**Self-driving locked cabinet for operating suites**

**Who and why**
- Suppliers of hospital logistics systems sell it with their own fleet software.
- It carries instruments and supplies from the store to the operating rooms and returns to its dock, which saves nurses the walk.

**Cargo**
- 40 kg in all, and 15 kg on any shelf.
- At least 140 litres, with room for three baskets of 300 x 400 mm, 180 mm high.
- Goods lie between 250 and 1,100 mm above the floor.
- Only authorised staff can open it. It stays locked without power, but a key opens it. Locked, it holds against a 300 N pull.
- Opened, nothing sticks out more than 400 mm.

**Size and mass**
- At most 900 long, 560 wide and 1,350 mm high, so that staff see over it.
- At most 115 kg empty.
- It turns round in a corridor 1.2 m wide.

**Driving**
- At least 1 m/s on level floors.
- Ramps of 1:12, and square sills of 5 mm.
- 8 hours on a charge, moving half of the time.
- It avoids people and stops short of downward stairs.

**Safety**
- Emergency stop to ISO 13850. One failed contact must not defeat it.
- Empty, it stands a sideways push of 100 N at the top.
- Staff lean on the top with 300 N.

**Fits to**
- The existing wall dock: two sprung contacts, one above the other, 90 and 118 mm above the floor, 10 A.

**Environment and service**
- Indoors, wiped daily with disinfectant.
- One technician changes the battery without taking off outer panels.

**Business**
- 200 a year. A mid-priced product: cost matters, but not before reliability.

The designer's answer:

**What the ramp and the payload ask**

I plan for 100 kg empty, so 140 kg loaded, or 1,373 N. On a 1:12 ramp the slope takes 114 N, rolling at 2% takes 27 N, and pulling away at 0.3 m/s² takes 42 N: 183 N in all.

The ramp also bends the floor under the robot. With castors 610 mm apart, a wheel midway must follow 305 / 2 / 12 = 12.7 mm, up at the crest and down at the foot.

**Drive wheels in the middle**

Two driven wheels at one end and two castors at the other are simple. But turning about an axle 305 mm off the middle sweeps a corner radius of about 725 mm, a 1.45 m circle, which fails in a 1.2 m corridor. With the axle at mid-length and four castors, the bumper's corner sweeps 452 mm, a circle of 0.90 m.

The castors are bought units with 65 mm twin wheels. They stand 153 mm from the centreline. Swivelling, they reach 57.5 mm further, which leaves 3 mm to the skirt. The battery lies low between the drive wheels, the electronics lie on a deck above, and the cargo floor is at 276 mm.

**Grip at the foot of a ramp**

Rigid drive wheels would hang in the air there. Each wheel therefore sits on a milled aluminium swing arm with a coil spring on its tail. It drops 17 mm and rises 14.

- The spring gives 4.4 N/mm x 46 mm = 202 N. The levers, 216 to 150 mm, make that 291 N at the tyre. Arm and wheel add about 50 N, so a tyre bears some 340 N.
- At the foot of the ramp this falls to 340 - 9.1 x 12.7 = 224 N. Two tyres then need a friction of at most 183 / 448 = 0.41.

The price is that the payload rests on the castors and adds no grip.

**A narrow body that people push**

Two independent springs are bad in a side push, because the far one keeps lifting its side. A 6 mm spring-steel blade joins the noses of both arms. It turns freely when both wheels rise, and twists when one rises alone. I estimate that it shifts 35 N for each millimetre of difference, so about 10 mm unloads the far tyre. The near tyre then bears 680 N, 170 mm out, and the near castors bear the other 301 N, only 133 mm out when they have swivelled inward: (680 x 0.170 + 301 x 0.133) / 1.208 = 129 N at the ear tips, less what the lean costs.

**Motors inside the wheels**

Battery and tyre are 95 mm apart, and the arm takes 26 of that. An inline gearmotor with a brake would push the battery out of the middle. I choose a direct-drive outer-rotor motor in each 160 mm wheel.

| For each wheel | Needed | Available |
|---|---|---|
| Ramp, loaded | 183 x 0.08 / 2 = 7.3 N m | 8 N m rated |
| 5 mm sill | (340 + 9.1 x 5) x 0.028 = 11 N m | 20 N m peak |
| Holding on the ramp | 114 x 0.08 / 2 = 4.6 N m | 10 N m brake |

There is no reducer. If the whole empty robot stands on one tyre, the outer 6002 bearing carries 981 x 52 / 72.5 = 704 N, well within its static rating of about 2,850 N. The fixed steel axle is hollow, and the motor leads leave through it.

**Two short doors**

A single door would swing out about 670 mm. Two leaves of 329 mm reach 335 mm. Each is a 2 mm aluminium pan bonded to a 1.5 mm tray, on swan-neck hinges that hide behind the jamb and stop at 110 degrees.

A sprung solenoid bolt catches a grooved pin at the top of each leaf by 4.7 mm. Power only withdraws it, and a key pulls both bolts by wires. A 300 N pull at the handle puts about 320 N on the pin, and its 6 mm neck sees 96 MPa, where stainless steel 303 yields at 190 or more.

**Cabinet: frame, liner and skins**

At 200 a year, tools for a large moulded body do not pay. Twelve welded 25 mm aluminium tubes carry the load instead. A welded liner of 1 mm stainless steel makes the cargo space washable. The painted skins are laser-cut from 2 mm aluminium. Those of the two ends are bent, and their upper screws sit in slots with 1.5 mm of play each way, because a welded frame varies.

- The top cover and the head have curved shapes, so they are vacuum formed in ABS, each over one tool. Hollow posts and solid props under the cover pass leaning loads to the roof plate.
- Chassis plates and skirt are laser-cut steel, most of them bent. The deck is S355.
- Hubs, axles, pivot pins and strikers are turned. Arms, clevises and hinges are milled.
- Only the small cover posts, 800 a year, get an injection mould.

Motors, brakes, bearings, castors, battery, computer, driver, sensors, screen and locks are bought.

**Seeing people and stairs**

A laser scanner looks through a 28 mm slot between skirt and cabinet at the leading end. Twelve sonar pairs, two depth cameras and a rubber switch edge cover the rest. A 4 mm steel beam lies 0.5 mm behind the end panel and takes a blow to the bottom plate.

Four sensors under the skirt see an edge too late to stop. Two more, 700 mm up, look down at 45 degrees and see the floor 0.8 m ahead of the castors. From 1.2 m/s, with a friction of 0.5, braking by the motors takes 0.32 m and 0.2 s of reaction adds 0.24 m. This allows for the arms, which pivot ahead of the axle, so that braking cuts a tyre's load to 286 N.

**Supply, stop circuit and cables**

The pack holds 25.6 V x 40 Ah = 1,024 Wh, which allows 128 W for 8 hours. I expect about 100 W on average. Aged to 80%, the pack allows only 102 W, so the average must be measured before its size is settled.

Each channel of the stop button feeds one motor relay and one brake relay. Either channel alone cuts the drives and closes the brakes.

Wheel leads run along the arms to a loop at the pivots, then back under the deck. Two ducts behind the console-end skin carry the trunk to the top, where a plug parts the leads of the head's three buttons.

**Assembly and service**

The base is built upward from the bottom plate: castors, drive modules, deck, electronics. The welded cabinet bolts on with four M8 screws. Then come skirt, liner, battery, doors, end skins and top, and last the side skin. The top cover's screws are driven from inside the locked cargo space.

For a battery change, six screws free the cargo floor and two free the clamp. The 10 kg pack lifts out by its loops below the lower shelf.

**Check against the brief**

- Size: met, 810 x 509 x 1,208 mm.
- Turning: met, 0.90 m.
- Mass: about 100 kg estimated; to be weighed.
- Cargo: met, 159 litres before rails and shelves and about 150 after, between 276 and 971 mm up, with at least 205 mm of height at each of the three levels and shelves of 376 x 552 mm for the baskets.
- Payload: to be tested, with 40 kg in all and 15 kg on each shelf. By its own stiffness the cargo floor bends about 1 mm under 40 kg.
- Door reach: met, 340 mm with the lip seal on the front leaf's edge.
- Authorised staff only: badge and fingerprint readers in the top cover report to the board that works the locks; to be tested.
- Locked without power, key release: met, springs throw the bolts, and a quarter turn of the key pulls 9.9 mm of wire for their 8 mm stroke. 300 N pull: the pin's neck holds; the bought lock, the handle's screws and the bonded joints are to be tested.
- Speed: met, motors turn for 1.2 m/s.
- Ramp: to be tested. The torque has only 9% in hand, at an estimated mass and rolling drag, and the grip depends on the floor.
- Sills, 8 hours, 100 N push, 300 N lean: to be tested.
- Avoiding people and stairs: to be tested. On a wet ramp with a friction of 0.3, stopping from 1.2 m/s takes about 1.3 m, beyond the 0.8 m view. Descents must be slower, and so must reversing, because the two look-ahead sensors face forward only.
- Emergency stop: two channels as asked; assessment to ISO 13850 outstanding.
- Dock: heights met, pads centred at 90 and 118 mm. Contact is to be tested, because the bumper stands 8 mm further out than the pads; the buyer must tell how far the dock's contacts reach. For 10 A there are 2.5 mm² leads and a 15 A fuse; the pads' heating is to be measured.
- Disinfectant: to be tested. The laser-cut acrylic trims may craze under alcohol; if so, they must be annealed or made of PETG.
- Battery change: met, no outer panel comes off.
- Cost: not costed.

design.py (build123d, millimetres) builds the pieces and their assembly, and ends with product, the parts list, where each made piece names the folder of its shop programs. Its other words: bodies: what moves as one, the first standing still; joins: how the copies of a body hold; joints: a tree, each at 0 in the pose drawn; stops: copies that meet at the end of a range; rolls: how it runs on the floor; springs: their two ends; cables: drawn only; order: each copy with the way it comes from, and how far; show: about six seconds of the product at work; along: threaded on before the wire is fixed; carries: the load of its use; yearly: how many are made in a year; spec: the ratings, loads, sizes and flows of such a product; drives: what moves each axis; tools: tool points with their payload. Part 1 of 5:

FILE: design.py
"""Hospital delivery robot: a two-door cabinet on a differential-drive base. The light end faces -y, the doors -x, the console end +y."""
import functools
import math

from build123d import *


# Body
HALF_W, HALF_L, FACET = 215, 395, 25
SILL_Z, BAND_Z, PAN_Z, SEAM_Z, TOP_Z = 203, 226, 246, 1005, 1072
KNEE_Z, LEAN = 912, 1 / 3  # above the knee the console end leans in
SKIN_T, SKIN_R, SKIN_LIP, GAP, JAMB_GAP = 2, 3, 28, 3, 5
REAR_TOP_Z = 1082
PAN_T, PAN_INSET, BAND_T = 3, 1.5, 2
VENT_Y, VENT_Z, VENT_PITCH, VENTS, VENT = 344, 780, 9, 6, (16, 4)
CAMERA_Z, CAMERA_WINDOW, WINDOW_T = 218, (90, 25), 3
LENS_D, LENS_PITCH, LENS_REACH, LENS_PORT = 9, 40, 5.5, 9.6  # the two lenses look through ports in the window
BLUE_BAR, BLUE_BAR_Z = (300, 14, 6), 870
LEAD_CAMERA_Z, CAMERA_YOKE = 620, (140, 25, 30)  # it stands upright, and sees from floor to head height 0.65 m ahead; CAMERA_YOKE: span, foot, width
LOOK_AHEAD_Z, LOOK_AHEAD_BACK, LOOK_AHEAD_BRACKET = 700, 22, (30, 25, 12)  # two cliff sensors look down at 45 degrees, at the floor 0.8 m ahead of the castors; LOOK_AHEAD_BRACKET: width, foot, end
SKIN_SCREW_PLAY = 1.5  # each way in the slots by which the end skins hang on the welded frame
SCREEN, SCREEN_CASE, SCREEN_UP = (156, 88), (166, 102, 12), 92  # 7 inch touch screen

# Skirt
SKIRT_T, SKIRT_FACET, SKIRT_INSET, SKIRT_FACET_GROWTH = 1.5, 28, 14, 6
SKIRT_LOW_Z, SKIRT_FRONT_Z, SKIRT_REAR_Z, SHOULDER_Z, NECK_Z, SLOT_Z = 20, 30, 34, 147, 192, 175
SLOT_Y, SKIRT_STEP_Y, SKIRT_HEM = 190, 262, 18
SONAR_Z, SONAR_D, SONAR_PITCH, SONAR_X, SONAR_YS = 105, 16, 23, 136, (-311, -106, 106, 311)
SKIRT_SCREW_Y, SKIRT_SCREW_Z = 215, 38
END_SCREW_X, END_SCREW_Z, END_LIP, SLOT_GAP, SLOT_SPACER, SLOT_SCREWS_AT = 82, 120, (170, 25), 0.8, 5, (130, (215, 325))  # END_LIP: half width, reach
CLIFF, CLIFF_IN, CLIFF_HOLE = (20, 12, 10), 11, 6
BUTTON_HOLE, STOP_HOLE = 19.2, 22.3  # 19 mm and 22 mm panel switches
BUMPER_Z, BUMPER_H, BUMPER_T, BUMPER_Y, BUMPER_CAP_L = 50, 28, 16, 328, 36
CONTACT, CONTACT_Z, CONTACT_GAP, CONTACT_PITCH = (60, 15, 5), 104, 28, 40
CONTACT_BOSS, CONTACT_FLANGE, CONTACT_RISE = (68, 50), (96, 60, 5), 3.5
TERMINAL_SLEEVE, LUG, LUG_BARREL, LUG_TURN = (4.3, 8, 9), (8, 1.6, 14), (4.2, 2.6, 7), 40  # LUG: palm's width and thickness, reach; LUG_BARREL: outside, bore, length
BEAM_Z, BEAM_GAP, BEAM_SIDE_GAP, BEAM_SCREWS_AT, BEAM_SPACER_D, BEAM_NOTCH = 48, 0.5, 2, (48, (322, 360)), 16, 8  # the bumper's beam
SKIRT_PLUG_AT, END_PLUG_AT = (40, 100), (90, 71)  # across, up

# Doors
DOOR_Y, DOOR_W, DOOR_Z0, DOOR_Z1, DOOR_R = -20, 330.5, 249, 1033, 22  # DOOR_Y: the line on which the leaves meet
DOOR_T, TRAY_T, BOND_LINE, DOOR_SWING = 16, 1.5, 0.4, 110  # BOND_LINE: the tray's play in the pan, a side
CORNER_LEG, CORNER_RELIEF, WELD_GAP = 6, 1.2, 0.15  # the front door's round corner is a strip of its own, welded in and ground flush
HANDLE_Z, HANDLE_W, HANDLE_H, HANDLE_FLAT_W, HANDLE_FLAT_H, HANDLE_PROUD, HANDLE_LIP = 743, 113, 123, 44, 58, 2, 4
HANDLE_CHAMFER, HANDLE_INSERT_DEPTH = 0.8, 7
GRIP, GRIP_LIP = ((18, 60), (-10, 98)), 4  # the hollow in which the fingers hook behind the handle's face

# Top cover and trims
FORMED_T, COVER_DRAFT, HEAD_DRAFT = 2.7, 3, 3  # the wall that forming leaves
COVER_BLEND, NOSE_R, RAMP_Y, RAMP_ANGLE = 8, 60, 12, 22.5
TRIM_T, TONGUE_T, TRIM_W, TRIM_Z, TONGUE_Z, TONGUE_Y = 2, 5, 157, 932, 960, -282
TONGUE_W = (86, 107)  # half widths above and below the nose
LIGHT_W, LIGHT_Y, LIGHT_Z, LED_T = 18, -296, 972, 2
FASCIA = [(38, 24), (82, 88), (136, 128), (157, 211)]  # half width, distance up the ramp
TRIM_ARM = [(142, -20, 4), (96, -100, 30), (58, -165, 30), (46, -228, 14)]  # the inner edge of the U trim's arm
INLAY, TOP_PANEL_T, TOP_PANEL_END, TRIM_JOINT = [(55, -80), (92, -35), (75, 0)], 3, (112, 4), 0.6
VISOR = [(44, -229, 2), (76, -238, 14), (88, -294, 6)]
READERS = [(58, 114), (28, 62)]  # diameter, distance up the ramp
SCANNER_AT, SCANNER, SCANNER_TURN, STEM_D = (84, 138), (76, 12), 66, 10
KEY_Y, KEY_Z, KEY_HOLE, KEY_FLATS = 204, 1078, 16.2, 13.7  # the double-D cut-out of a 16 mm cam lock
WIRE_EYE, WIRE_ANCHOR, WIRE_DEPTH, WIRE_PITCH, ANCHOR_T = 9, 45, 23.5, 7, 2  # a quarter turn pulls 9.9 mm of wire

# Head, measured from the middle of its back's lower edge
HEAD_Y, HEAD_Z, HEAD_BACK_T, HEAD_BLEND, HEAD_SEAM = 222, 1075, 3, 5, 0.2
HEAD_H, EAR_H, EAR_DEPTH, HEAD_SLOPE = 87, 133, 20, 35
HEAD_OUTLINE = [(232, 0, 12), (255, 29, 14), (243, EAR_H, 10), (221, EAR_H, 10), (198, HEAD_H, 30)]  # across, up, radius
CHEEK = [(255, 68), (205, 113)]  # across, depth
BACKING, BACKING_HOLE, BACKING_LEG, BACKING_FOOT, STOP_PLATE = (350, 56, 3), 24, 65, 30, (60, 2)
EAR_SCREWS, EAR_BLOCK_X, EAR_BLOCK_T = [(231, 118), (229, 18)], 216, 8

# Chassis
PLATE_Z, PLATE_T, DECK_Z, DECK_T, DECK = 24, 4, 165, 3, (390, 690)
BRIDGE_Y, BRIDGE_END_Y, BRIDGE_FOOT, BRIDGE_W, FINGER_W = 222, 348, 32, 390, 32
CASTOR_X, CASTOR_Y, CASTOR_H, CASTOR_D, CASTOR_W, CASTOR_TRAIL, CASTOR_HOLES = 153, 305, 90, 65, 50, 20, (61.5, 51.5)  # as far out as they can swivel inside the skirt
POST_D, POST_THREAD, LONG_POST, SHORT_POSTS_AT, RISER_XS, RISER_YS = 16, 18, (170, 150), ((75, 330), (165, 250)), (-154, 177), (-280, 170)  # a post stands within 35 of each riser
BATTERY, BATTERY_TRAY_T, BATTERY_EAR_Y, BATTERY_SCREW_X, BRACKET_T = (100, 360, 130), 3, 100, 68, 2
BATTERY_CLAMP, CLAMP_SCREW_X, CLAMP_PAD, LIFTING_LOOP, LIFTING_LOOP_Y = (160, 50, 3), 70, (80, 44, 13), (80, 25, 6), 95
BATTERY_WELL, WHEEL_NOTCH, AXLE_NOTCH, SPANNER_HOLE = (112, 376), (100, 83), (66, 30), 22  # the battery lifts out through deck, tray and cargo floor; a wheel drops out through the bottom plate
LIDAR_Y, LIDAR_Z, LIDAR_BODY, LIDAR_HEAD = 330, 124, (60, 60, 43), 56  # it slides out under the sill
CASTOR_SWEEP, DECK_NOTCH = 60, (115, 52, 10)  # DECK_NOTCH: where it begins, half its length and its corners; the wheels rise into it
GROMMET_HOLE, WHEEL_LEADS_AT, REAR_LEADS_AT, FRONT_LEADS_AT, TRUNK_X, CAP_SCREW_PITCH, CAP_SCREW_UP = 20, (132, -270), (112, 172), (125, -315), 60, 16, 5

# Suspension
# A wheel drops 17 and rises 14; the foot and the crest of a 1:12 ramp ask for 12.7. Each tyre bears 340 N, and the castors a third of the empty robot.
# A twist beam joins the arms, so that the drive wheels, which stand widest, hold the robot up against a side push.
ARM_X, ARM_T, PIVOT_Y, PIVOT_Z, SPRING_Y, TAIL = 88, 26, 150, 56, -66, (-16, -4)  # TAIL: its underside and top, from the axle's height
PIN_D, BUSH_D, BUSH_L, LEAD_IN, BLIND_M6 = 12, 14, 12, 0.4, 16
CLEVIS, CLEVIS_GAP, CLEVIS_THROAT, CLEVIS_SCREWS_AT, CLEVIS_DOWEL, CLEVIS_DOWEL_Y = (44, 60, 42), 28.2, 15, (10, 11), (6, 16), 24
CLEVIS_DOWEL_SEAT = 6.1  # in the bottom plate: its play takes up the scatter of the two dowels' distance
CAP, CAP_SCREW_Y = (25, 56, 12), 20
SPRING_WIRE, SPRING_D, SPRING_COILS, SPRING_FREE, SPRING_FITTED = 3, 28, 12, 120, 74  # 202 N at the tail; 9.1 N/mm at the tyre
GUIDE_D, GUIDE_L, GUIDE_FLANGE, PAD_D, PAD_T, ROD_HOLE = 21, 47, 4, 20, 6, 16
ROD_TUBE, ROD_TUBE_FIT = (10, 0.8), 0.2  # the preload nut is tightened down on this tube, which so fixes preload and bump stop; the guide is ROD_TUBE_FIT wider, the pads as much tighter
NOSE_END, NOSE_T, NOSE_SCREW_YS = 194, 10, (176, 188)  # the arm's nose ahead of the pivot; its top is level with the pivot
TWIST_T, TWIST_BLADE, TWIST_LEG, TWIST_R = 6, (190, 210), (22, 169.5), 10  # 35 N for each mm that the wheels differ; TWIST_BLADE: its edges; TWIST_LEG: width, end
TIE, TIE_FOOT, TIE_REACH = (10, 1, 4.8), (19, 2), 15  # TIE: bundle, strap's thickness and width; TIE_FOOT: square, thick; TIE_REACH: to the bundle's middle
ARM_TIE_Y, DECK_TIE_X, DECK_TIE_YS = 60, 66, (-180, -30, 120)  # the ties keep a wheel's leads off spring, stop pads, floor and battery

# Hub motors; lengths are measured outward from the robot's middle
WHEEL_D, TYRE_U, RIM_D, RIM_U, MAGNET_BORE, RIM_BORE = 160, (145, 195), 142, (123, 195), 124, 120
AXLE_U, AXLE_D, AXLE_FLAT, AXLE_BORE, AXLE_BORE_U, SLEEVE_SEAT = (73, 195), 25, 10, 10, 154, (12, 8)
LEAD_U, LEAD_SLOT, LEAD_PITCH = 144.5, (8, 19), (3.2, 2.8, 3)  # six leads in two rows of three; LEAD_PITCH: across, up, along the axle
SHIM, WAVE_WASHER, DISC_PIN, DISC_FLOAT = (20, 28, 0.5), (15.2, 20, 0.25, 0.9), (4, 14), 1  # the shim is chosen at assembly; WAVE_WASHER: bore, outside, sheet, fitted height
INNER_BEARING, INNER_BEARING_U, OUTER_BEARING, OUTER_BEARING_U = (20, 27, 42, 12), 112, (15, 20.4, 32, 9), 186  # 6004 and 6002: bore, inner ring, outside, width
SEAL, SEAL_U, BRAKE_U, STATOR_U, STACK_U = (25, 35, 7), 104, (124, 146), (146, 181), (153, 179)
KEY, KEY_U, KEY_DEPTH = (6, 6, 45), 152, 3.5  # DIN 6885
HUB_FLANGE_T, HUB_SPIGOT, HUB_PCD, HUB_SCREWS, DISC_PCD = 5, 2, 132, 6, 108
STATOR_D, STATOR_SLOTS, MAGNET_T, ENCODER_RING, READER_AT, READER_SCREW_X = 111, 24, 6, (42, 52, 6), 30.5, 10
BEARING_PRESS, BEARING_SLIDE = 0.02, 0.01  # the turning outer rings are tight, the standing inner rings slide on

# Cabinet frame and cargo space
TUBE, TUBE_WALL, TUBE_R, FRAME_X, CARGO_HALF, ROOF_Z, ROOF_T = 25, 3, 2, (-176.5, 200.5), 290, 1000, 3
LINER_T, LINER_BACK_X, LINER_FLANGE, LINER_PLAY, GASKET, SEAM_SEAL = 1, 209, 24, (2, 3), (10, 12), (8, 3.3, 750)  # LINER_PLAY in the frame: at each end, and on top
LINER_FLOOR_HOLE, LINER_NOTCH = 9, (8, 52)  # round the hatch's screws; the notches in its flanges clear the hinges: deep, high
HATCH_XS, HATCH_HALF, HATCH_T, HATCH_SEAL, HATCH_SQUEEZE, HATCH_SCREW_Y, HATCH_SCREW_IN = (-185.5, 205.5), 284.5, 4, 3, 0.5, 240, 4.5  # the cargo floor comes out for service
FLOOR_OPENING, PAN_OPENING = ((-160, 184), 277), ((-138, 160), (-298, 200))
RAIL, RAIL_XS, RAIL_PITCH, RAIL_HOLES, RAIL_SCREW_PITCH = (20, 8, 660), (-157, 172), 25, 22, 312.5
SHELF, SHELF_T, SHELF_PIN_HOLES, PIN_HOLE = (376, 552, 20), 1.5, (6, 15), 5.1  # for baskets of 300 x 400
DUCT, DUCT_WALL, DUCT_SLOTS = (25, 25, 745), 1.2, (6, 25, 29)  # DUCT_SLOTS: width, pitch, number
COVER_PROP_X, COVER_PROP_YS, COVER_PROP_GAP = 62, (-220, -60), 0.3
COVER_PROP, COVER_POST_X, COVER_POST_YS, PLUG_HOLE = 16, 105, (-280, -50), 16
COVER_POST, COVER_POST_FOOT, COVER_POST_WALL = (40, 64), (12, 9), 2.5  # COVER_POST: cone and flange across; its foot: across, high
HEADER_Z, LUG_Z, UPSTAND_X, UPSTAND_YS, UPSTAND_ZS = 1046, 1032, 206, (-360, 255, 290), (1040, 1033)  # header and upstand box the locks in
ANTENNA, ANTENNA_AT, LINE_PLUG, COVER_PLUG_Y = (50, 15), (-110, 130), (30, 40, 16), 170

# Hinges and locks
HINGE_X, HINGE_Y, HINGE_ZS = -205.5, 346, (388, 858)  # HINGE_Y: from the doors' meeting line; the brackets stand 2 clear of the skins
HINGE_BRACKET_H, HINGE_BRACKET_T, HINGE_BRACKET_R, BRACKET_HOLES = 45, 6, 7.5, (-8, 8)
HINGE_PIN_D, STOP_PIN_D, PIN_PRESS, STOP_RADIUS, STOP_TURN = 6, 5, 0.02, 9.5, 5
HINGE_BUSH, BUSH_FLANGE_T, HINGE_BLOCK, HINGE_BLOCK_EDGE = (8, 12, 10), 1, (40, 40, 12.5), 10  # HINGE_BUSH: seat, flange, length
FRICTION_RING, HINGE_PLAY, FORK_LEAD_IN = (5.94, 8), 0.4, (1.5, 0.75)  # FRICTION_RING: free bore, length; a door's two rings keep it open with 0.4 N m; FORK_LEAD_IN: long, deep
LEAF_H, LEAF_NECK, LEAF_ARC, LEAF_FOOT, LEAF_SCREW_Y, KNUCKLE_R = 28, 6, 18, 5, 32, 5.5
LEAF_HOLE, LEAF_END = 6.6, 8  # a door is set by 1.3 each way, across and in height; LEAF_END: the foot beyond its screws
STRIKER_Y, STRIKER_Z, STRIKER_D, STRIKER_NECK, STRIKER_L, STRIKER_THREAD, TOMMY_HOLE = 60, 1022, 16, 6, (20.5, 33, 51), 10, (3, 17)
STRIKER_LAND = 8  # the head keeps the bolt back until the reed has opened, so that no door that stands ajar reads as locked
STRIKER_BLOCK, STRIKER_BLOCK_EDGE, STRIKER_STUD, STRIKER_WINDOW = (40, 25, 12.5), 5, (20, 8.5), (30, 21)  # STRIKER_STUD: length, and how far it stands out
LOCK_X, LOCK_CASE, LOCK_BOLT, LOCK_STROKE, LOCK_STANDOFF, LOCK_SLIDE, REED_Y, REED_HOLE = -171, (22, 46, 28), (9.6, 8.7, 12), 8, 12, 2, 150, 6.1  # LOCK_SLIDE: its setting, each way

# Electronics
TRAY = [(100, -322), (100, -240), (162, -240), (162, -DECK_NOTCH[1]), (DECK_NOTCH[0], -DECK_NOTCH[1], DECK_NOTCH[2]), DECK_NOTCH, (135, DECK_NOTCH[1]), (135, 160), (57, 160), (57, -190)]  # one half of a U round the battery's well
TRAY_SCREWS_AT, BOARD_LIFT, BOARD_T = ((140, -232), (95, 10), (128, 150)), 8, 1.6
COMPUTER, COMPUTER_AT, DRIVER, DRIVER_AT, RESERVE, RESERVE_AT = (128, 100, 48), (-108, -135), (150, 97, 32), (0, -273), (76, 70, 40), (-96, 90)
UNIT_FLANGE, UNIT_SCREW_IN, UNIT_SOCKET, UNIT_SOCKET_PITCH, UNIT_SOCKET_DROP = (16, 2), 10, (8, 11, 9), 14, 12
BATTERY_SOCKET, BATTERY_SOCKET_Y = (48, 16, 6), -160
BOARDS = {"power": (170, 100), "motion": (110, 60), "lock": (140, 70)}
PLUGS = {  # the boards' keyed sockets
    "power": {"battery": (73, 28), "drives": (73, -28), "charge": (-14, 43), "stop": (-30, 43), "switch": (-43, 43), "trunk": (-55, 43), "bumper": (-68, 43), "motion": (-78, 8),
              "screen": (-78, -9), "laser": (-78, -20), "computer": (-66, -43), "release": (-53, -43), "reserve": (-42, -43), "left brake": (-22, -43), "right brake": (-11, -43), "logic": (14, -43)},
    "motion": {"power": (-24, -24), "driver": (22, -24), "computer": (36, -24), "look-ahead": (2, -24), "skirt": (-34, 24), "end panel": (-17, 24), "cabinet": (0, 24), "battery": (24, 24)},
    "lock": {"supply": (54, 28), "bus": (41, 29), "speaker": (28, 29), "blue bar": (16, 29), "scanner": (-16, 29), "badge": (-32, 29), "finger": (-48, 29), "strip": (-20, -29),
             "rear reed": (-64, 20), "rear lock": (-64, 7.5), "front lock": (-64, -7.5), "front reed": (-64, -20)},
}
REED_PLUG_PITCH = 2  # JST PH
MAIN_FUSE, FUSE_PEG = (56, 40), (2.4, 0.6)  # the holder's peg: diameter, and how far off its middle
CAMERA, CAMERA_SCREW_PITCH, LIDAR_SCREW_PITCH, SONAR_CASE = (90, 25, 25), 45, 36, (45, 20, 10)

# Standard fasteners
CLEAR, COARSE = {3: 3.4, 4: 4.5, 5: 5.5, 6: 6.6, 8: 9}, {3: 0.5, 4: 0.7, 5: 0.8, 6: 1, 8: 1.25}
SOCKET, BUTTON, COUNTERSUNK = "ISO4762", "ISO7380", "ISO10642"
HEADS = {SOCKET: {3: (5.5, 3, 2.5), 4: (7, 4, 3), 5: (8.5, 5, 4), 6: (10, 6, 5), 8: (13, 8, 6)},  # diameter, height, key
         BUTTON: {3: (5.7, 1.65, 2), 4: (7.6, 2.2, 2.5), 5: (9.5, 2.75, 3), 6: (10.5, 3.3, 4), 8: (14, 4.4, 5)},
         COUNTERSUNK: {5: (11.2, 3.1, 3)}}
ROD_L, ROD_Z, THIN_NUT_H, CLINCH_HOLE, RIVET_NUT, CLOSED_END = 150, 17, 4, 5.4, (7, 9, 12), 5  # RIVET_NUT: hole, countersunk head, length
WIDE_WASHER, HEAVY_WASHER, SPRING_WASHER, ROD_WASHER = (4.3, 12, 1), (4.3, 12, 1.6), (4.1, 7.6, 0.9), (8.4, 16, 1.6)  # ISO 7093 M4, DIN 7349 M4, DIN 127 M4 and ISO 7089 M8: bore, outside, thickness
WELD_NUTS = {4: (6, 9, 3.5), 5: (7, 10, 4), 6: (8, 11, 5), 8: (10.5, 14, 6.5)}  # DIN 929: hole, across flats, height
CIRCLIPS = {12: (11.5, 1, 1.8, 3.3), 20: (19, 1.2, 2.6, 4)}  # DIN 471: groove, thickness, width, lug

UP, DOWN, EAST, WEST, NORTH, SOUTH = (0, 0, 1), (0, 0, -1), (1, 0, 0), (-1, 0, 0), (0, 1, 0), (0, -1, 0)
STANDING, HANGING = (Align.CENTER, Align.CENTER, Align.MIN), (Align.CENTER, Align.CENTER, Align.MAX)
SIDES = (-1, 1)


def facing(point, way, x_dir=None):
    """A place at point whose z axis points that way."""
    return Plane(origin=point, x_dir=x_dir, z_dir=way).location


def both_sides(half):
    """An outline that is symmetric about x = 0, from its right half."""
    return [*half, *((-x, *rest) for x, *rest in reversed(half))]


def rounded(corners, radius=0):
    """A sketch through corners (u, v) or (u, v, radius)."""
    with BuildSketch(mode=Mode.PRIVATE) as outline:
        area = sum(a[0] * b[1] - a[1] * b[0] for a, b in zip(corners, corners[1:] + corners[:1]))
        Polygon(*[c[:2] for c in (corners if area > 0 else corners[::-1])], align=None)
        for u, v, *own in corners:
            if r := own[0] if own else radius:
                fillet(outline.vertices().sort_by_distance((u, v, 0))[0], r)
    return outline.sketch


def block(x, y, z, mode=Mode.ADD):
    """A box between pairs of coordinates."""
    with Locations((sum(x) / 2, sum(y) / 2, sum(z) / 2)):
        Box(abs(x[1] - x[0]), abs(y[1] - y[0]), abs(z[1] - z[0]), mode=mode)


def holes(places, d, depth):
    with Locations(*places):
        Hole(d / 2, depth)


def slots(places, d, play, depth, turn=0):
    """Holes in which a screw has that play each way along the places' x axes, or turned from them."""
    for place in places:
        extrude(Plane(place) * slot_outline(d, play, turn), depth, both=True, mode=Mode.SUBTRACT)


def slot_outline(d, play, turn):
    with BuildSketch(mode=Mode.PRIVATE) as outline:
        SlotCenterToCenter(2 * play, d, rotation=turn)
    return outline.sketch


def nut_holes(*names):
    """Holes for the weld nuts or clinch nuts of these names."""
    for kind, d, places in (NUTS[name] for name in names):
        holes(places, WELD_NUTS[d][0] if kind == "weld" else CLINCH_HOLE, PLATE_T + 0.5)


def window(xs, ys, radius, z, mode=Mode.SUBTRACT):
    """A level rectangle between pairs of coordinates, with round corners."""
    extrude(Plane.XY.offset(z[0]) * rounded([(xs[0], ys[0]), (xs[1], ys[0]), (xs[1], ys[1]), (xs[0], ys[1])], radius), z[1] - z[0], mode=mode)


def lead_in(part, d):
    """Chamfers the outer mouths of the cross bore of that diameter."""
    mouths = part.edges().filter_by(GeomType.CIRCLE).filter_by(lambda e: abs(2 * e.radius - d) < 0.001).sort_by(Axis.X)
    chamfer([mouths[0], mouths[-1]], LEAD_IN)


def turned(profile):
    """Revolves corners (diameter, z) about the z axis."""
    revolve(Plane.XZ * rounded([(d / 2, z) for d, z in profile]), Axis.Z)


def folded(faces, t, r=None, beside=()):
    """Bent sheet from the sharp outlines of its faces. The metal lies behind the first face, whose corners run anticlockwise.
    Each later face is bent from the first one with which it shares an edge; other shared edges, also with faces beside the piece, are open seams."""
    r, relief = r or t, 0.5
    rings = [[Vector(p) for p in face] for face in (*faces, *beside)]
    sides = lambda ring: list(zip(ring, ring[1:] + ring[:1]))
    normal = lambda ring: sum((a.cross(b) for a, b in sides(ring)), Vector()).normalized()

    def shared(one, other):
        for i, (a, b) in enumerate(sides(one)):
            way = (b - a).normalized()
            for j, ends in enumerate(sides(other)):
                low, high = sorted((p - a).dot(way) for p in ends)
                if all((p - a).cross(way).length < 1e-4 for p in ends) and min(high, (b - a).length) - max(low, 0) > 1:
                    yield i, j, (ends[1] - ends[0]).dot(way) > 0

    setback, bends = {}, []
    for k in range(1, len(rings)):
        parent = None
        for j in range(min(k, len(faces))):
            if parent is None and any(same for _, _, same in shared(rings[j], rings[k])):
                rings[k].reverse()
            for i, m, _ in shared(rings[j], rings[k]):
                a, b = sides(rings[j])[i]
                angle = normal(rings[j]).get_angle(normal(rings[k]))
                slope = math.tan(math.radians(angle / 2))
                if parent is None and k < len(faces):
                    parent, outward = j, normal(rings[j]).cross(normal(rings[k])).dot(b - a) > 0
                    setback[j, i] = setback[k, m] = (r + t * outward) * slope
                    bends.append((j, i, k, m, angle, outward))
                else:
                    setback[j, i] = setback[k, m] = t * slope + (0.15 if k < len(faces) else 0.03)

    flats, solids = [], []
    for k, ring in enumerate(rings[:len(faces)]):
        n = normal(ring)
        lines = [(a + n.cross((b - a).normalized()) * setback.get((k, i), 0), (b - a).normalized()) for i, (a, b) in enumerate(sides(ring))]
        flats.append([p + u * ((q - p).cross(v).dot(n) / u.cross(v).dot(n)) for (p, u), (q, v) in zip(lines[-1:] + lines, lines)])
        solids.append(Solid.extrude(Face(Wire.make_polygon(flats[k])), n * -t))
    bent = {(j, i) for j, i, *_ in bends} | {(k, m) for _, _, k, m, *_ in bends}
    for j, i, k, m, angle, outward in bends:
        (a, b), (d, c), n = sides(flats[j])[i], sides(flats[k])[m], normal(rings[j])
        way = (b - a).normalized()
        eased = lambda face, edge: relief * ((face, edge % len(flats[face])) in bent)
        start = a + way * max(eased(j, i - 1), (c - a).dot(way) + eased(k, m + 1))
        end = a + way * min((b - a).length - eased(j, i + 1), (d - a).dot(way) - eased(k, m - 1))
        axis = Axis(a - n * (r + t), way) if outward else Axis(a + n * r, -way)
        solids.append(Solid.revolve(Face(Wire.make_polygon([start, end, end - n * t, start - n * t])), angle, axis))
    return solids[0].fuse(*solids[1:]).clean()


def octagon(half_w, half_l, facet, z):
    """The body's plan with its four facets, anticlockwise from the left end of the light end."""
    x, y = half_w - facet, half_l - facet
    return [(-x, -half_l, z), (x, -half_l, z), (half_w, -y, z), (half_w, y, z), (x, half_l, z), (-x, half_l, z), (-half_w, y, z), (-half_w, -y, z)]


def wall(a, b, z0, z1):
    """An upright face over the line from a to b."""
    return [(*a[:2], z0), (*b[:2], z0), (*b[:2], z1), (*a[:2], z1)]


def flange(a, b, way, start=0, end=0):
    """A face that reaches the given way from the edge a-b, and stays short of its ends by start and end."""
    a, b = Vector(a), Vector(b)
    a, b = a + (b - a).normalized() * start, b - (b - a).normalized() * end
    return [a, b, b + Vector(way), a + Vector(way)]


def leaning(y, z):
    """Where a line of the console end that stands at y below the knee lies at height z."""
    return y - LEAN * max(z - KNEE_Z, 0)


def grid(xs, ys, z, way=UP):
    return [facing((x, y, z), way) for x in xs for y in ys]


def pair(half, middle=0):
    return (middle - half, middle + half)


def sunk(places, depth):
    return [place * Pos(0, 0, -depth) for place in places]


def lifted(places, height):
    return sunk(places, -height)


def behind(places, depth):
    """The places on the far face of what is that thick, looking the other way."""
    return [place * Pos(0, 0, -depth) * Rot(180, 0, 0) for place in places]


def hub_bolt_circle(pcd, count, u, turn=0):
    return [Rot(0, 0, turn + k * 360 / count) * Pos(pcd / 2, 0, u) for k in range(count)]


def in_hubs(places):
    return [hub * place for hub in HUBS for place in places]


# Planes and places of the outside
JAMB_FRONT, JAMB_REAR = pair(DOOR_W + JAMB_GAP, DOOR_Y)
COVER_RIM_Z, COVER_HEM_Z, NOSE_Y, NOSE_Z = SEAM_Z + 1, DOOR_Z1 + GAP, NOSE_R - HALF_L, TOP_Z - NOSE_R
DRAFT_SLOPE = math.tan(math.radians(COVER_DRAFT))
RAMP = Pos(0, RAMP_Y, TOP_Z) * Rot(RAMP_ANGLE, 0, 0)
LEANING = facing((0, HALF_L, KNEE_Z), (0, 1, LEAN), WEST)
HEAD_BACK = facing((0, HEAD_Y, HEAD_Z), (0, 1, DRAFT_SLOPE), WEST)
HEAD = HEAD_BACK * Pos(0, 0, HEAD_BACK_T)
HEAD_FACE = Plane(Pos(0, EAR_H, EAR_DEPTH) * Rot(-HEAD_SLOPE, 0, 0))
SONARS = [*(facing((s * HALF_W, y, SONAR_Z), (s, 0, 0), NORTH) for s in SIDES for y in SONAR_YS),
          *(facing((s * SONAR_X, e * HALF_L, SONAR_Z), (0, e, 0), EAST) for e in SIDES for s in SIDES)]
SKIRT_SCREWS = [facing((s * HALF_W, y, SKIRT_SCREW_Z), (s, 0, 0), NORTH) for s in SIDES for y in pair(SKIRT_SCREW_Y)]
BUMPER_CAPS = [facing((s * HALF_W, BUMPER_Y - BUMPER_CAP_L / 2, BUMPER_Z), (s, 0, 0), (0, s, 0)) for s in SIDES]
MAIN_SWITCH = facing((0, -HALF_L, SONAR_Z), SOUTH, EAST)
KEY_LOCK = facing((-HALF_W + (KEY_Z - SEAM_Z) * DRAFT_SLOPE, KEY_Y, KEY_Z), (-1, 0, DRAFT_SLOPE), SOUTH)
READER_PLACES = [RAMP * Pos(0, up) for _, up in READERS]
SCANNER_PLACE = RAMP * Pos(*SCANNER_AT) * Rot(0, 0, SCANNER_TURN)
EAR_SCREW_PLACES = behind([HEAD_BACK * Pos(*p) for p in both_sides(EAR_SCREWS)], 0)
HANDLE_PLACES = [facing((-HALF_W, DOOR_Y, HANDLE_Z), WEST, (0, e, 0)) for e in SIDES]

# Places on the skins
CONTACT_PLACE, BUMPER_LEAD = facing((0, HALF_L, CONTACT_Z), NORTH, EAST), facing((45, HALF_L, BUMPER_Z + 7), NORTH)
CONTACT_PADS = [CONTACT_PLACE * Pos(0, v, CONTACT_RISE - SKIRT_T) for v in pair(CONTACT_GAP / 2)]
CONTACT_WASHERS = behind([pad * Pos(u, 0) for pad in CONTACT_PADS for u in pair(CONTACT_PITCH / 2)], CONTACT_RISE + CONTACT_FLANGE[2])
LUGS = [place * Rot(0, 0, -LUG_TURN) for place in behind(CONTACT_PADS, TERMINAL_SLEEVE[2])]
SKIRT_PLUG = facing((SKIRT_PLUG_AT[0], SKIRT_T - HALF_L, SKIRT_PLUG_AT[1]), NORTH, EAST)
END_PLUG = facing((END_PLUG_AT[0], HALF_L - SKIRT_T, END_PLUG_AT[1]), SOUTH, DOWN)
CONTACT_BLOCK_SCREWS = [CONTACT_PLACE * Pos(u, 0) for u in pair(CONTACT_FLANGE[0] / 2 - 7)]
BUMPER_CAP_SCREWS = behind([cap * Pos(u, CAP_SCREW_UP) for cap in BUMPER_CAPS for u in pair(CAP_SCREW_PITCH / 2)], SKIRT_T)
END_SCREWS = grid(pair(END_SCREW_X), [HALF_L], END_SCREW_Z, NORTH)
CLIFFS = [Pos(x, e * (HALF_L - CLIFF_IN), z + SKIRT_T) for e, z in zip(SIDES, (SKIRT_FRONT_Z, SKIRT_REAR_Z)) for x in pair(SONAR_X)]
LEAD_WINDOW = facing((0, HALF_L, LEAD_CAMERA_Z), NORTH, UP)
LEAD_CAMERA = LEAD_WINDOW * Pos(0, 0, -SKIN_T - 0.5 - CAMERA[2])
LOOK_AHEADS = [facing((x, HALF_L - SKIN_T, LOOK_AHEAD_Z), NORTH, UP) for x in pair(SONAR_X)]
LOOK_AHEAD_SENSOR = Rot(0, 135, 0) * Pos(0, 0, LOOK_AHEAD_BACK) * Rot(0, 0, 90)
LOOK_AHEAD_WINDOWS = [place * Pos(0, 0, SKIN_T) * Rot(0, 0, 90) for place in LOOK_AHEADS]
BLUE_BAR_PLACE, SCREEN_PLACE = facing((0, HALF_L, BLUE_BAR_Z), NORTH, EAST), LEANING * Pos(0, SCREEN_UP, -SKIN_T)
STOP_SEAT, POWER_SEAT, RELEASE_SEAT, SPEAKER_SEAT = HEAD_SEATS = [HEAD_FACE.location * Pos(u, -108) for u in (0, 120, -120, -65)]
STOP_PLATE_PLACE, POWER_ON_HEAD, RELEASE_ON_HEAD, SPEAKER_ON_HEAD = (HEAD * seat for seat in HEAD_SEATS)
STOP_ON_HEAD = STOP_PLATE_PLACE * Pos(0, 0, STOP_PLATE[1])
HEAD_BOLTS, HEAD_LEAD_UP = [(u, v) for u in pair(160) for v in (20, 55)], 45
HEAD_SCREWS, HEAD_LEAD = behind([HEAD_BACK * Pos(*p) for p in HEAD_BOLTS], FORMED_T + BACKING[2]), HEAD_BACK * Pos(0, HEAD_LEAD_UP)
LED_LEAD = Pos(0, LIGHT_Y - 14, TOP_Z)
SKIN_PEGS = [Pos(x, y, PAN_Z) for y in pair(HALF_L - 18) for x in pair(120)]
FRONT_SKIN_SCREWS = grid((-150, 0, 150), [18 - HALF_L], SEAM_Z)
REAR_SKIN_SCREWS = [LEANING * Pos(u, 116) for u in pair(140)]

# Places in the base
PLATE_TOP, SHELF_TOP, DECK_TOP, AXLE_Z = PLATE_Z + PLATE_T, CASTOR_H + PLATE_T, DECK_Z + DECK_T, WHEEL_D / 2
CASTORS = [Pos(x, y, CASTOR_H) for y in pair(CASTOR_Y) for x in pair(CASTOR_X)]
CASTOR_TURN = Rot(0, 0, 90)
CASTOR_SCREWS = [facing(castor.position + Vector(x, y, -2.5), DOWN) for castor in CASTORS for x in pair(CASTOR_HOLES[0] / 2) for y in pair(CASTOR_HOLES[1] / 2)]
BRIDGE_SCREWS = [Pos(x, y, PLATE_TOP + PLATE_T) for y in pair(BRIDGE_Y - 20) for x in (-160, -60, 60, 160)]
BEAM_SPACERS = grid(pair(BEAM_SCREWS_AT[0]), BEAM_SCREWS_AT[1], PLATE_TOP)
LONG_POSTS = [Pos(x, y, PLATE_TOP) for y in pair(LONG_POST[1]) for x in pair(LONG_POST[0])]
SHORT_POSTS = [Pos(s * x, e * y, SHELF_TOP) for e in SIDES for x, y in SHORT_POSTS_AT for s in SIDES]
DECK_SCREWS = [Pos(post.position.X, post.position.Y, DECK_TOP) for post in LONG_POSTS + SHORT_POSTS]
RISERS, RISER_BOLTS = (grid(RISER_XS, RISER_YS, z) for z in (DECK_TOP, PAN_Z))
HUBS = [facing((0, 0, AXLE_Z), (s, 0, 0), (0, s, 0)) for s in SIDES]
ARMS, CLEVISES = [Pos(x, 0, AXLE_Z) for x in pair(ARM_X)], [Pos(x, PIVOT_Y, PLATE_TOP) for x in pair(ARM_X)]
PIVOTS = [facing((x, PIVOT_Y, PIVOT_Z), EAST, NORTH) for x in pair(ARM_X)]
CLEVIS_THREADS, CLEVIS_DOWEL_HOLES = grid(pair(CLEVIS_SCREWS_AT[0]), pair(CLEVIS_SCREWS_AT[1]), 0), grid([0], pair(CLEVIS_DOWEL_Y), 0)
CLEVIS_SCREWS = behind([clevis * place for clevis in CLEVISES for place in CLEVIS_THREADS], PLATE_T)
CLEVIS_DOWELS = sunk([clevis * place for clevis in CLEVISES for place in CLEVIS_DOWEL_HOLES], PLATE_T)
CIRCLIP_U, OUTER_SHOULDER_U = STATOR_U[1] + SHIM[2], OUTER_BEARING_U - WAVE_WASHER[3]
DISC_PINS = hub_bolt_circle(DISC_PCD, 3, RIM_U[0] - HUB_FLANGE_T, 30)
RODS = [Pos(x, SPRING_Y) for x in pair(ARM_X)]
NOSE_THREADS = grid([0], NOSE_SCREW_YS, PIVOT_Z - AXLE_Z)
TWIST_SCREWS = lifted([arm * place for arm in ARMS for place in NOSE_THREADS], TWIST_T)
SPRING_Z, SPRING_TOP = AXLE_Z + TAIL[1], AXLE_Z + TAIL[1] + SPRING_FITTED
DROOP_PAD_Z, BUMP_PAD_Z, GUIDE_TOP = PLATE_TOP + THIN_NUT_H, SPRING_TOP - GUIDE_L - PAD_T, SPRING_TOP + GUIDE_FLANGE
BATTERY_Z = PLATE_TOP + BATTERY_TRAY_T
BATTERY_SCREWS = grid(pair(BATTERY_SCREW_X), pair(BATTERY_EAR_Y), BATTERY_Z)
LIDAR_FOOT_SCREWS = grid(pair(50), [LIDAR_Y], SHELF_TOP + BRACKET_T)
LIDAR_SCREWS = grid(pair(LIDAR_SCREW_PITCH / 2), [LIDAR_Y], LIDAR_Z - BRACKET_T, DOWN)
TRAY_TOP = DECK_TOP + BRACKET_T
CLAMP_SCREWS = grid(pair(CLAMP_SCREW_X), [0], TRAY_TOP + BATTERY_CLAMP[2])
SLOT_FLOOR_Z = DECK_TOP + SLOT_SPACER + SKIRT_T
SLOT_SCREWS = grid(pair(SLOT_SCREWS_AT[0]), SLOT_SCREWS_AT[1], SLOT_FLOOR_Z)
COMPUTER_PLACE, DRIVER_PLACE, RESERVE_PLACE = (Pos(*at, TRAY_TOP) * Rot(0, 0, turn) for at, turn in ((COMPUTER_AT, 90), (DRIVER_AT, 0), (RESERVE_AT, 90)))
UNIT_SCREWS = [unit * place for unit, (w, l, _), rows in ((COMPUTER_PLACE, COMPUTER, SIDES), (DRIVER_PLACE, DRIVER, SIDES), (RESERVE_PLACE, RESERVE, [0]))
               for place in grid(pair((w + UNIT_FLANGE[0]) / 2), [row * (l / 2 - UNIT_SCREW_IN) for row in rows], UNIT_FLANGE[1])]
TRAY_SCREWS = [Pos(*p, TRAY_TOP) for p in both_sides(TRAY_SCREWS_AT)]
BOARD_PLACES = {"power": Pos(110, -138, DECK_TOP + BOARD_LIFT) * Rot(0, 0, -90), "motion": Pos(90, 105, DECK_TOP + BOARD_LIFT) * Rot(0, 0, 90), "lock": Pos(0, -130, ROOF_Z + BOARD_LIFT + 2)}
BOARD_HOLES = {name: [(x, y) for x in (*pair(w / 2 - 5), *[0] * (w > 120)) for y in pair(l / 2 - 5)] for name, (w, l) in BOARDS.items()}
BOARD_POSTS = {name: [BOARD_PLACES[name] * Pos(*p) for p in points] for name, points in BOARD_HOLES.items()}
DECK_GROMMETS = [*(Pos(s * x, y, DECK_TOP) for x, y in (WHEEL_LEADS_AT, REAR_LEADS_AT) for s in SIDES), Pos(*FRONT_LEADS_AT, DECK_TOP)]
ARM_TIE_X = ARM_X - ARM_T / 2
ARM_TIES = [facing((s * ARM_TIE_X, ARM_TIE_Y, AXLE_Z), (-s, 0, 0), NORTH) for s in SIDES]
DECK_TIES = [facing((x, y, DECK_Z), DOWN, NORTH) for x in pair(DECK_TIE_X) for y in DECK_TIE_YS]

# Places in the cabinet
POST_YS, FRAME_MID_Z = pair(CARGO_HALF + TUBE / 2, DOOR_Y), (PAN_Z + ROOF_Z) / 2
RAIL_ZS, FACE_X, TRAY_X, ROOF_TOP = (PAN_Z + TUBE / 2, ROOF_Z - TUBE / 2), FRAME_X[0] - TUBE / 2, DOOR_T - HALF_W, ROOF_Z + ROOF_T
CARGO_H, LINER_HALF = ROOF_Z - PAN_Z - 2 * TUBE, CARGO_HALF - LINER_PLAY[0] - LINER_T  # LINER_HALF: inside
ENDS = {e: Pos(0, DOOR_Y, FRAME_MID_Z) * Rot(90 - 90 * e, 0, 0) for e in SIDES}  # turns what stands at the console end over to the light end
LID_PLACE, LID_Z = Pos(0, 0, -LINER_PLAY[1]) * ENDS[-1], FRAME_MID_Z + CARGO_H / 2 - LINER_PLAY[1] - LINER_T
LINER_SCREW_AT, SIDE_SCREW_ZS = (CARGO_HALF + 17, (-290, 0, 290)), (-330, 0, 330)
LINER_SCREWS = [ENDS[e] * facing((FACE_X - LINER_T, LINER_SCREW_AT[0], z), WEST, NORTH) for e in SIDES for z in LINER_SCREW_AT[1]]
SIDE_SKIN_SCREWS = [facing((HALF_W, y, FRAME_MID_Z + z), EAST) for y in POST_YS for z in SIDE_SCREW_ZS]
SHELF_RAILS = [facing((x, DOOR_Y + e * LINER_HALF, FRAME_MID_Z), (0, -e, 0), (e, 0, 0)) for e in SIDES for x in RAIL_XS]
RAIL_SCREWS = behind([rail * Pos(0, v) for rail in SHELF_RAILS for v in (-RAIL_SCREW_PITCH, 0, RAIL_SCREW_PITCH)], LINER_T)
RAIL_HOLE_VS = [(k - (RAIL_HOLES - 1) / 2) * RAIL_PITCH for k in range(RAIL_HOLES)]
SHELF_PINS = [rail * Pos(0, RAIL_HOLE_VS[k], RAIL[1]) for k in SHELF_PIN_HOLES for rail in SHELF_RAILS]
SHELVES = [Pos(sum(RAIL_XS) / 2, DOOR_Y, FRAME_MID_Z + RAIL_HOLE_VS[k]) for k in SHELF_PIN_HOLES]
HINGES = {e: [Pos(HINGE_X, DOOR_Y + e * HINGE_Y, z) for z in HINGE_ZS] for e in SIDES}  # in the middle of each bracket
HINGE_BRACKETS, LEAVES = ({e: [hinge * Pos(0, 0, z) * Rot(90 - 90 * e, 0, 0) for hinge in HINGES[e]] for e in SIDES} for z in (0, -HINGE_PLAY / 2))
HINGE_SLOT = LEAF_H + 2 * BUSH_FLANGE_T + HINGE_PLAY
WEB_X, WEB_Y = FRAME_X[0] - HINGE_X, CARGO_HALF + TUBE - HINGE_Y
BRACKET_SCREWS = [bracket * facing((WEB_X, WEB_Y + HINGE_BRACKET_T, z), NORTH) for e in SIDES for bracket in HINGE_BRACKETS[e] for z in BRACKET_HOLES]
LEAF_SCREWS = {e: [leaf * facing((TRAY_X - HINGE_X + LEAF_FOOT, -LEAF_SCREW_Y, z), EAST) for leaf in LEAVES[e] for z in pair(LEAF_H / 4)] for e in SIDES}
HINGE_BLOCKS = [leaf * facing((TRAY_X - HINGE_X - TRAY_T, -LEAF_SCREW_Y, 0), WEST, UP) for e in SIDES for leaf in LEAVES[e]]
HATCH_Z, HATCH_SCREW_VS = RAIL_ZS[0] + TUBE / 2 + LINER_T, (-HATCH_SCREW_Y, 0, HATCH_SCREW_Y)
HATCH_SCREWS = grid((FRAME_X[0] + HATCH_SCREW_IN, FRAME_X[1] - HATCH_SCREW_IN), [DOOR_Y + v for v in HATCH_SCREW_VS], HATCH_Z + HATCH_T)
DOOR_POST_NUTS = [*(facing((0, TUBE / 2, z + up - FRAME_MID_Z), NORTH) for z in HINGE_ZS for up in BRACKET_HOLES),
                  *(facing((-TUBE / 2, LINER_SCREW_AT[0] - CARGO_HALF - TUBE / 2, z), WEST) for z in LINER_SCREW_AT[1])]
FAR_POST_NUTS = [facing((TUBE / 2, 0, z), EAST) for z in SIDE_SCREW_ZS]
FLOOR_RAIL_NUTS = [facing((HATCH_SCREW_IN, -TUBE / 2, v), SOUTH) for v in HATCH_SCREW_VS]
HANDLE_INSERTS = [(20, 109), (10, 45), (103, 0)]
HANDLE_SCREWS = {e: behind([HANDLE_PLACES[e > 0] * Pos(*p) for p in HANDLE_INSERTS], DOOR_T) for e in SIDES}
STRIKERS = {e: facing((TRAY_X, DOOR_Y + e * STRIKER_Y, STRIKER_Z), EAST, NORTH) for e in SIDES}
REEDS = {e: facing((FACE_X, DOOR_Y + e * REED_Y, STRIKER_Z), WEST) for e in SIDES}
LOCKS = [Pos(LOCK_X, DOOR_Y + e * STRIKER_Y - LOCK_STANDOFF, ROOF_TOP) for e in SIDES]
LOCK_HOLES = [(LOCK_CASE[0] / 2 + 8, y) for y in pair(15, -LOCK_CASE[1] / 2)]
LOCK_SCREWS = [lock * Pos(*p, 2) for lock in LOCKS for p in LOCK_HOLES]
COVER_POSTS, COVER_PROPS = grid(pair(COVER_POST_X), COVER_POST_YS, ROOF_TOP), grid(pair(COVER_PROP_X), COVER_PROP_YS, ROOF_TOP + COVER_PROP_GAP)
BACKING_PLACE = HEAD_BACK * Pos(0, 0, -FORMED_T)
BACKING_HEEL = BACKING_PLACE.position.Y + (BACKING_PLACE.position.Z - ROOF_TOP) * DRAFT_SLOPE  # where its legs meet the roof
BACKING_FEET = grid(pair((BACKING[0] - BACKING_LEG) / 2), [round(BACKING_HEEL - 0.6 * BACKING_FOOT)], ROOF_TOP)
COVER_SCREWS = behind([*COVER_POSTS, *BACKING_FEET], ROOF_T)
LID_PLUGS = [facing((place.position.X, place.position.Y, LID_Z), DOWN) for place in COVER_SCREWS]
COVER_PLUG_PLACE = Pos(TRUNK_X, COVER_PLUG_Y, ROOF_TOP)
CAMERA_Y = PAN_INSET + PAN_T + 0.5 + CAMERA[2] - HALF_L  # its back
CAMERA_BRACKET_SCREWS = grid(pair(25), [CAMERA_Y + 18], PAN_Z)
CAMERA_SCREWS = [facing((x, CAMERA_Y + BRACKET_T, CAMERA_Z), NORTH) for x in pair(CAMERA_SCREW_PITCH / 2)]

LEAD_CAMERA_SCREWS = behind([LEAD_CAMERA * Pos(u, 0) for u in pair(CAMERA_SCREW_PITCH / 2)], BRACKET_T)
TRUNK_Y = POST_YS[1] + (TUBE + DUCT[1]) / 2
PAN_GROMMETS, DUCTS = (grid(pair(TRUNK_X), [TRUNK_Y], z) for z in (PAN_Z, FRAME_MID_Z))

STOP_AT = (Rot(0, 0, -STOP_TURN) * Pos(0, -STOP_RADIUS)).position
STOP_PINS = {e: [hinge * Pos(STOP_AT.X, e * STOP_AT.Y, -HINGE_BRACKET_H / 2) for hinge in HINGES[e]] for e in SIDES}

# Screws, by their job: standard, thread, length, places. All that go into metal without a nylon insert take a medium thread locker.
SCREWS = {
    "Axle clamp screw": (SOCKET, 6, 25, [arm * facing((0, y, -AXLE_FLAT - CAP[2]), DOWN) for arm in ARMS for y in pair(CAP_SCREW_Y)]),
    "Inner hub screw": (SOCKET, 4, 12, behind(in_hubs(hub_bolt_circle(HUB_PCD, HUB_SCREWS, RIM_U[0])), HUB_FLANGE_T)),
    "Outer hub screw": (BUTTON, 4, 12, in_hubs(hub_bolt_circle(HUB_PCD, HUB_SCREWS, RIM_U[1] + HUB_FLANGE_T))),
    "Encoder screw": (SOCKET, 3, 8, in_hubs([Pos(x, READER_AT, STATOR_U[1] + 3) for x in pair(READER_SCREW_X)])),
    "Clevis screw": (SOCKET, 6, 16, CLEVIS_SCREWS),
    "Twist beam screw": (SOCKET, 6, 16, TWIST_SCREWS),
    "Bumper beam screw": (BUTTON, 8, 35, behind(BEAM_SPACERS, PLATE_T)),
    "Castor screw": (BUTTON, 8, 16, CASTOR_SCREWS),
    "Bridge screw": (SOCKET, 6, 14, BRIDGE_SCREWS),
    "Long post screw": (BUTTON, 8, 16, behind(LONG_POSTS, PLATE_T)),
    "Short post screw": (BUTTON, 8, 16, behind(SHORT_POSTS, PLATE_T)),
    "Battery screw": (SOCKET, 5, 12, BATTERY_SCREWS),
    "Battery clamp screw": (SOCKET, 4, 12, CLAMP_SCREWS),
    "Slot floor screw": (BUTTON, 4, 16, SLOT_SCREWS),
    "Laser screw": (BUTTON, 4, 8, LIDAR_SCREWS),
    "Laser bracket screw": (SOCKET, 4, 6, LIDAR_FOOT_SCREWS),
    "Riser screw": (BUTTON, 8, 16, behind(RISERS, DECK_T)),
    "Deck screw": (BUTTON, 8, 16, DECK_SCREWS),
    "Unit screw": (SOCKET, 4, 8, UNIT_SCREWS),
    "Tray screw": (SOCKET, 4, 10, TRAY_SCREWS),
    "Base board screw": (SOCKET, 3, 6, lifted([*BOARD_POSTS["power"], *BOARD_POSTS["motion"]], BOARD_T)),
    "Lock board screw": (SOCKET, 3, 6, lifted(BOARD_POSTS["lock"], BOARD_T)),
    "Bumper cap screw": (BUTTON, 3, 6, BUMPER_CAP_SCREWS),
    "Contact screw": (SOCKET, 4, 14, lifted(CONTACT_WASHERS, WIDE_WASHER[2])),
    "Terminal screw": (SOCKET, 4, 16, lifted(LUGS, LUG[1] + SPRING_WASHER[2])),
    "Contact block screw": (BUTTON, 3, 6, CONTACT_BLOCK_SCREWS),
    "Skirt screw": (BUTTON, 6, 12, lifted(SKIRT_SCREWS, 1.6)),
    "End panel screw": (BUTTON, 6, 12, END_SCREWS),
    "Camera screw": (SOCKET, 3, 6, [*CAMERA_SCREWS, *LEAD_CAMERA_SCREWS]),
    "Camera bracket screw": (BUTTON, 4, 8, CAMERA_BRACKET_SCREWS),
    "Cabinet bolt": (BUTTON, 8, 16, RISER_BOLTS),
    "Skin peg": (SOCKET, 4, 6, SKIN_PEGS),
    "Liner screw": (BUTTON, 5, 12, LINER_SCREWS),
    "Hatch screw": (COUNTERSUNK, 5, 16, HATCH_SCREWS),
    "Rail screw": (BUTTON, 5, 8, RAIL_SCREWS),
    "Hinge screw": (SOCKET, 5, 20, BRACKET_SCREWS),
    "Leaf screw": (BUTTON, 4, 16, lifted([*LEAF_SCREWS[-1], *LEAF_SCREWS[1]], HEAVY_WASHER[2])),
    "Handle screw": (BUTTON, 3, 6, [*HANDLE_SCREWS[-1], *HANDLE_SCREWS[1]]),
    "Lock screw": (SOCKET, 4, 8, LOCK_SCREWS),
    "Skin screw": (BUTTON, 4, 8, [*FRONT_SKIN_SCREWS, *REAR_SKIN_SCREWS]),
    "Side skin screw": (BUTTON, 5, 16, SIDE_SKIN_SCREWS),
    "Head screw": (BUTTON, 4, 16, HEAD_SCREWS),
    "Ear screw": (BUTTON, 4, 10, EAR_SCREW_PLACES),
    "Cover screw": (SOCKET, 4, 10, COVER_SCREWS),  # driven from the locked cargo space
}

# Nuts that stay with thin metal, by their job: kind, thread, places
NUTS = {
    "Rod foot nut": ("weld", 8, behind(lifted(RODS, PLATE_Z), 0)),
    "Castor nut": ("weld", 8, behind(CASTOR_SCREWS, 2.5 + PLATE_T)),
    "Bumper beam nut": ("weld", 8, lifted(BEAM_SPACERS, BEAM_Z + PLATE_T - PLATE_TOP)),
    "Bridge nut": ("weld", 6, behind(BRIDGE_SCREWS, 2 * PLATE_T)),
    "Skirt nut": ("weld", 6, behind(SKIRT_SCREWS, SKIRT_T + PLATE_T)),
    "End panel nut": ("weld", 6, behind(END_SCREWS, SKIRT_T + PLATE_T)),
    "Battery nut": ("weld", 5, behind(BATTERY_SCREWS, BATTERY_TRAY_T + PLATE_T)),
    "Deck nut": ("weld", 4, [facing((place.position.X, place.position.Y, DECK_Z), DOWN) for place in (*TRAY_SCREWS, *CLAMP_SCREWS, *SLOT_SCREWS)]),
    "Unit nut": ("clinch", 4, behind(UNIT_SCREWS, UNIT_FLANGE[1] + BRACKET_T)),
    "Camera bracket nut": ("clinch", 4, behind(CAMERA_BRACKET_SCREWS, PAN_T + BRACKET_T)),
    "Peg nut": ("clinch", 4, behind(SKIN_PEGS, PAN_T)),
    "Roof nut": ("clinch", 4, behind([*LOCK_SCREWS, *FRONT_SKIN_SCREWS, *REAR_SKIN_SCREWS], SKIN_T + ROOF_T)),
    "Backing nut": ("clinch", 4, lifted(BACKING_FEET, BACKING[2])),
    "Hinge nut": ("rivet", 5, sunk(BRACKET_SCREWS, HINGE_BRACKET_T)),
    "Liner nut": ("rivet", 5, sunk(LINER_SCREWS, LINER_T)),
    "Side skin nut": ("rivet", 5, sunk(SIDE_SKIN_SCREWS, SKIN_T)),
    "Hatch nut": ("closed rivet", 5, sunk(HATCH_SCREWS, HATCH_T + LINER_T)),
}


# Skirt: both sides and the light end are welded into a U, which slides off lengthwise; the console end is screwed on by itself
def skirt_plan(z, inset=0):
    rise = max(z - SHOULDER_Z, 0) / (NECK_Z - SHOULDER_Z)
    back = SKIRT_INSET * rise + inset
    return octagon(HALF_W - back, HALF_L - back, SKIRT_FACET + SKIRT_FACET_GROWTH * rise - inset * (2 - math.sqrt(2)), z)


def skirt_end_faces(end):
    middle, low, top = (0, SKIRT_FRONT_Z, NECK_Z) if end < 0 else (4, SKIRT_REAR_Z, SLOT_Z)
    foot, crown = skirt_plan(SHOULDER_Z), skirt_plan(top)
    runs = [middle, middle - 1, middle + 1]
    return [*(wall(foot[k], foot[k + 1], low, SHOULDER_Z) for k in runs), *([foot[k], foot[k + 1], crown[k + 1], crown[k]] for k in runs)]


def skirt_side_faces():
    foot, neck, slot = skirt_plan(SHOULDER_Z), skirt_plan(NECK_Z), skirt_plan(SLOT_Z)
    end = HALF_L - SKIRT_FACET
    hem = [(-end, SKIRT_FRONT_Z), (-SKIRT_STEP_Y - 12, SKIRT_FRONT_Z), (-SKIRT_STEP_Y, SKIRT_LOW_Z), (SKIRT_STEP_Y, SKIRT_LOW_Z), (SKIRT_STEP_Y + 30, SKIRT_REAR_Z), (end, SKIRT_REAR_Z)]
    return [[*((HALF_W, y, z) for y, z in hem), foot[3], foot[2]],
            [foot[2], foot[3], slot[3], (slot[3][0], SLOT_Y, SLOT_Z), (neck[3][0], SLOT_Y - 6, NECK_Z), neck[2]]]


def sonar_holes():
    holes([place * Pos(s * SONAR_PITCH / 2, 0) for place in SONARS for s in SIDES], SONAR_D, 3)


def skirt_end(end, *more):
    side = skirt_side_faces()
    faces = skirt_end_faces(end)
    hem = flange(*faces[0][:2], (0, -end * SKIRT_HEM, 0), 4, 4)  # it takes knocks
    return folded([*faces, hem, *more], SKIRT_T, beside=[*side, *([(-x, y, z) for x, y, z in face] for face in side)])


@functools.cache
def make_skirt_far_side():
    with BuildPart() as section:
        add(folded(skirt_side_faces(), SKIRT_T, beside=[*skirt_end_faces(-1), *skirt_end_faces(1)]))
        sonar_holes()
        holes(SKIRT_SCREWS, CLEAR[6], 3)
        holes(BUMPER_CAP_SCREWS, CLEAR[3], 3)
    return section.part


def make_skirt_door_side():
    with BuildPart() as section:
        add(mirror(make_skirt_far_side(), Plane.YZ, mode=Mode.PRIVATE))
    return section.part


def make_skirt_light_end():
    with BuildPart() as section:
        add(skirt_end(-1))
        sonar_holes()
        holes([MAIN_SWITCH], BUTTON_HOLE, 3)
        holes(CLIFFS, CLIFF_HOLE, 3)
    return section.part


def make_skirt_console_end():
    (half, reach), y = END_LIP, skirt_plan(SLOT_Z)[4][1]
    with BuildPart() as section:
        add(skirt_end(1, flange((half, y, SLOT_Z), (-half, y, SLOT_Z), (0, -reach, 0))))
        sonar_holes()
        holes(CLIFFS, CLIFF_HOLE, 3)
        holes(END_SCREWS, CLEAR[6], 3)
        with BuildSketch(Plane(CONTACT_PLACE)):
            RectangleRounded(CONTACT_BOSS[0] + 0.6, CONTACT_BOSS[1] + 0.6, 4)
        extrude(amount=-3, mode=Mode.SUBTRACT)
        holes(CONTACT_BLOCK_SCREWS, CLEAR[3], 3)
        holes([BUMPER_LEAD], 8, 3)
    return section.part


def make_slot_floor():
    """The floor of the laser's slot, with the wall behind it. It stays on the deck; its notch lets the laser out toward the console end."""
    (x, facet_y, _), (facet_x, y, _) = skirt_plan(SLOT_Z, SKIRT_T + SLOT_GAP)[3:5]
    lip_x, lip_y = END_LIP[0] + SLOT_GAP, skirt_plan(SLOT_Z)[4][1] - END_LIP[1] - SLOT_GAP
    rim = [(u, v, SLOT_FLOOR_Z) for u, v in both_sides([(x, SLOT_Y), (x, facet_y), (facet_x + 4, y - 4), (lip_x, y - 4), (lip_x, lip_y)])]
    with BuildPart() as floor:
        add(folded([rim, flange(rim[-1], rim[0], (0, 0, SILL_Z - SLOT_FLOOR_Z - 2), 8, 8)], SKIRT_T))
        with BuildSketch(Plane.XY.offset(SLOT_FLOOR_Z)):
            with Locations((0, LIDAR_Y + LIDAR_HEAD / 2)):
                SlotCenterToCenter(LIDAR_HEAD, LIDAR_HEAD + 4, rotation=90)
        extrude(amount=-SKIRT_T, mode=Mode.SUBTRACT)
        holes(SLOT_SCREWS, CLEAR[4], 3)
    return floor.part


def bumper_ring(out):
    """The plan of what stands that far out from the skirt's console end."""
    x, y, run = HALF_W + out, HALF_L + out, SKIRT_FACET + out * (2 - math.sqrt(2))
    return rounded(both_sides([(x, 0, 0), (x, y - run, out + 0.01), (x - run, y, out + 0.01)]))
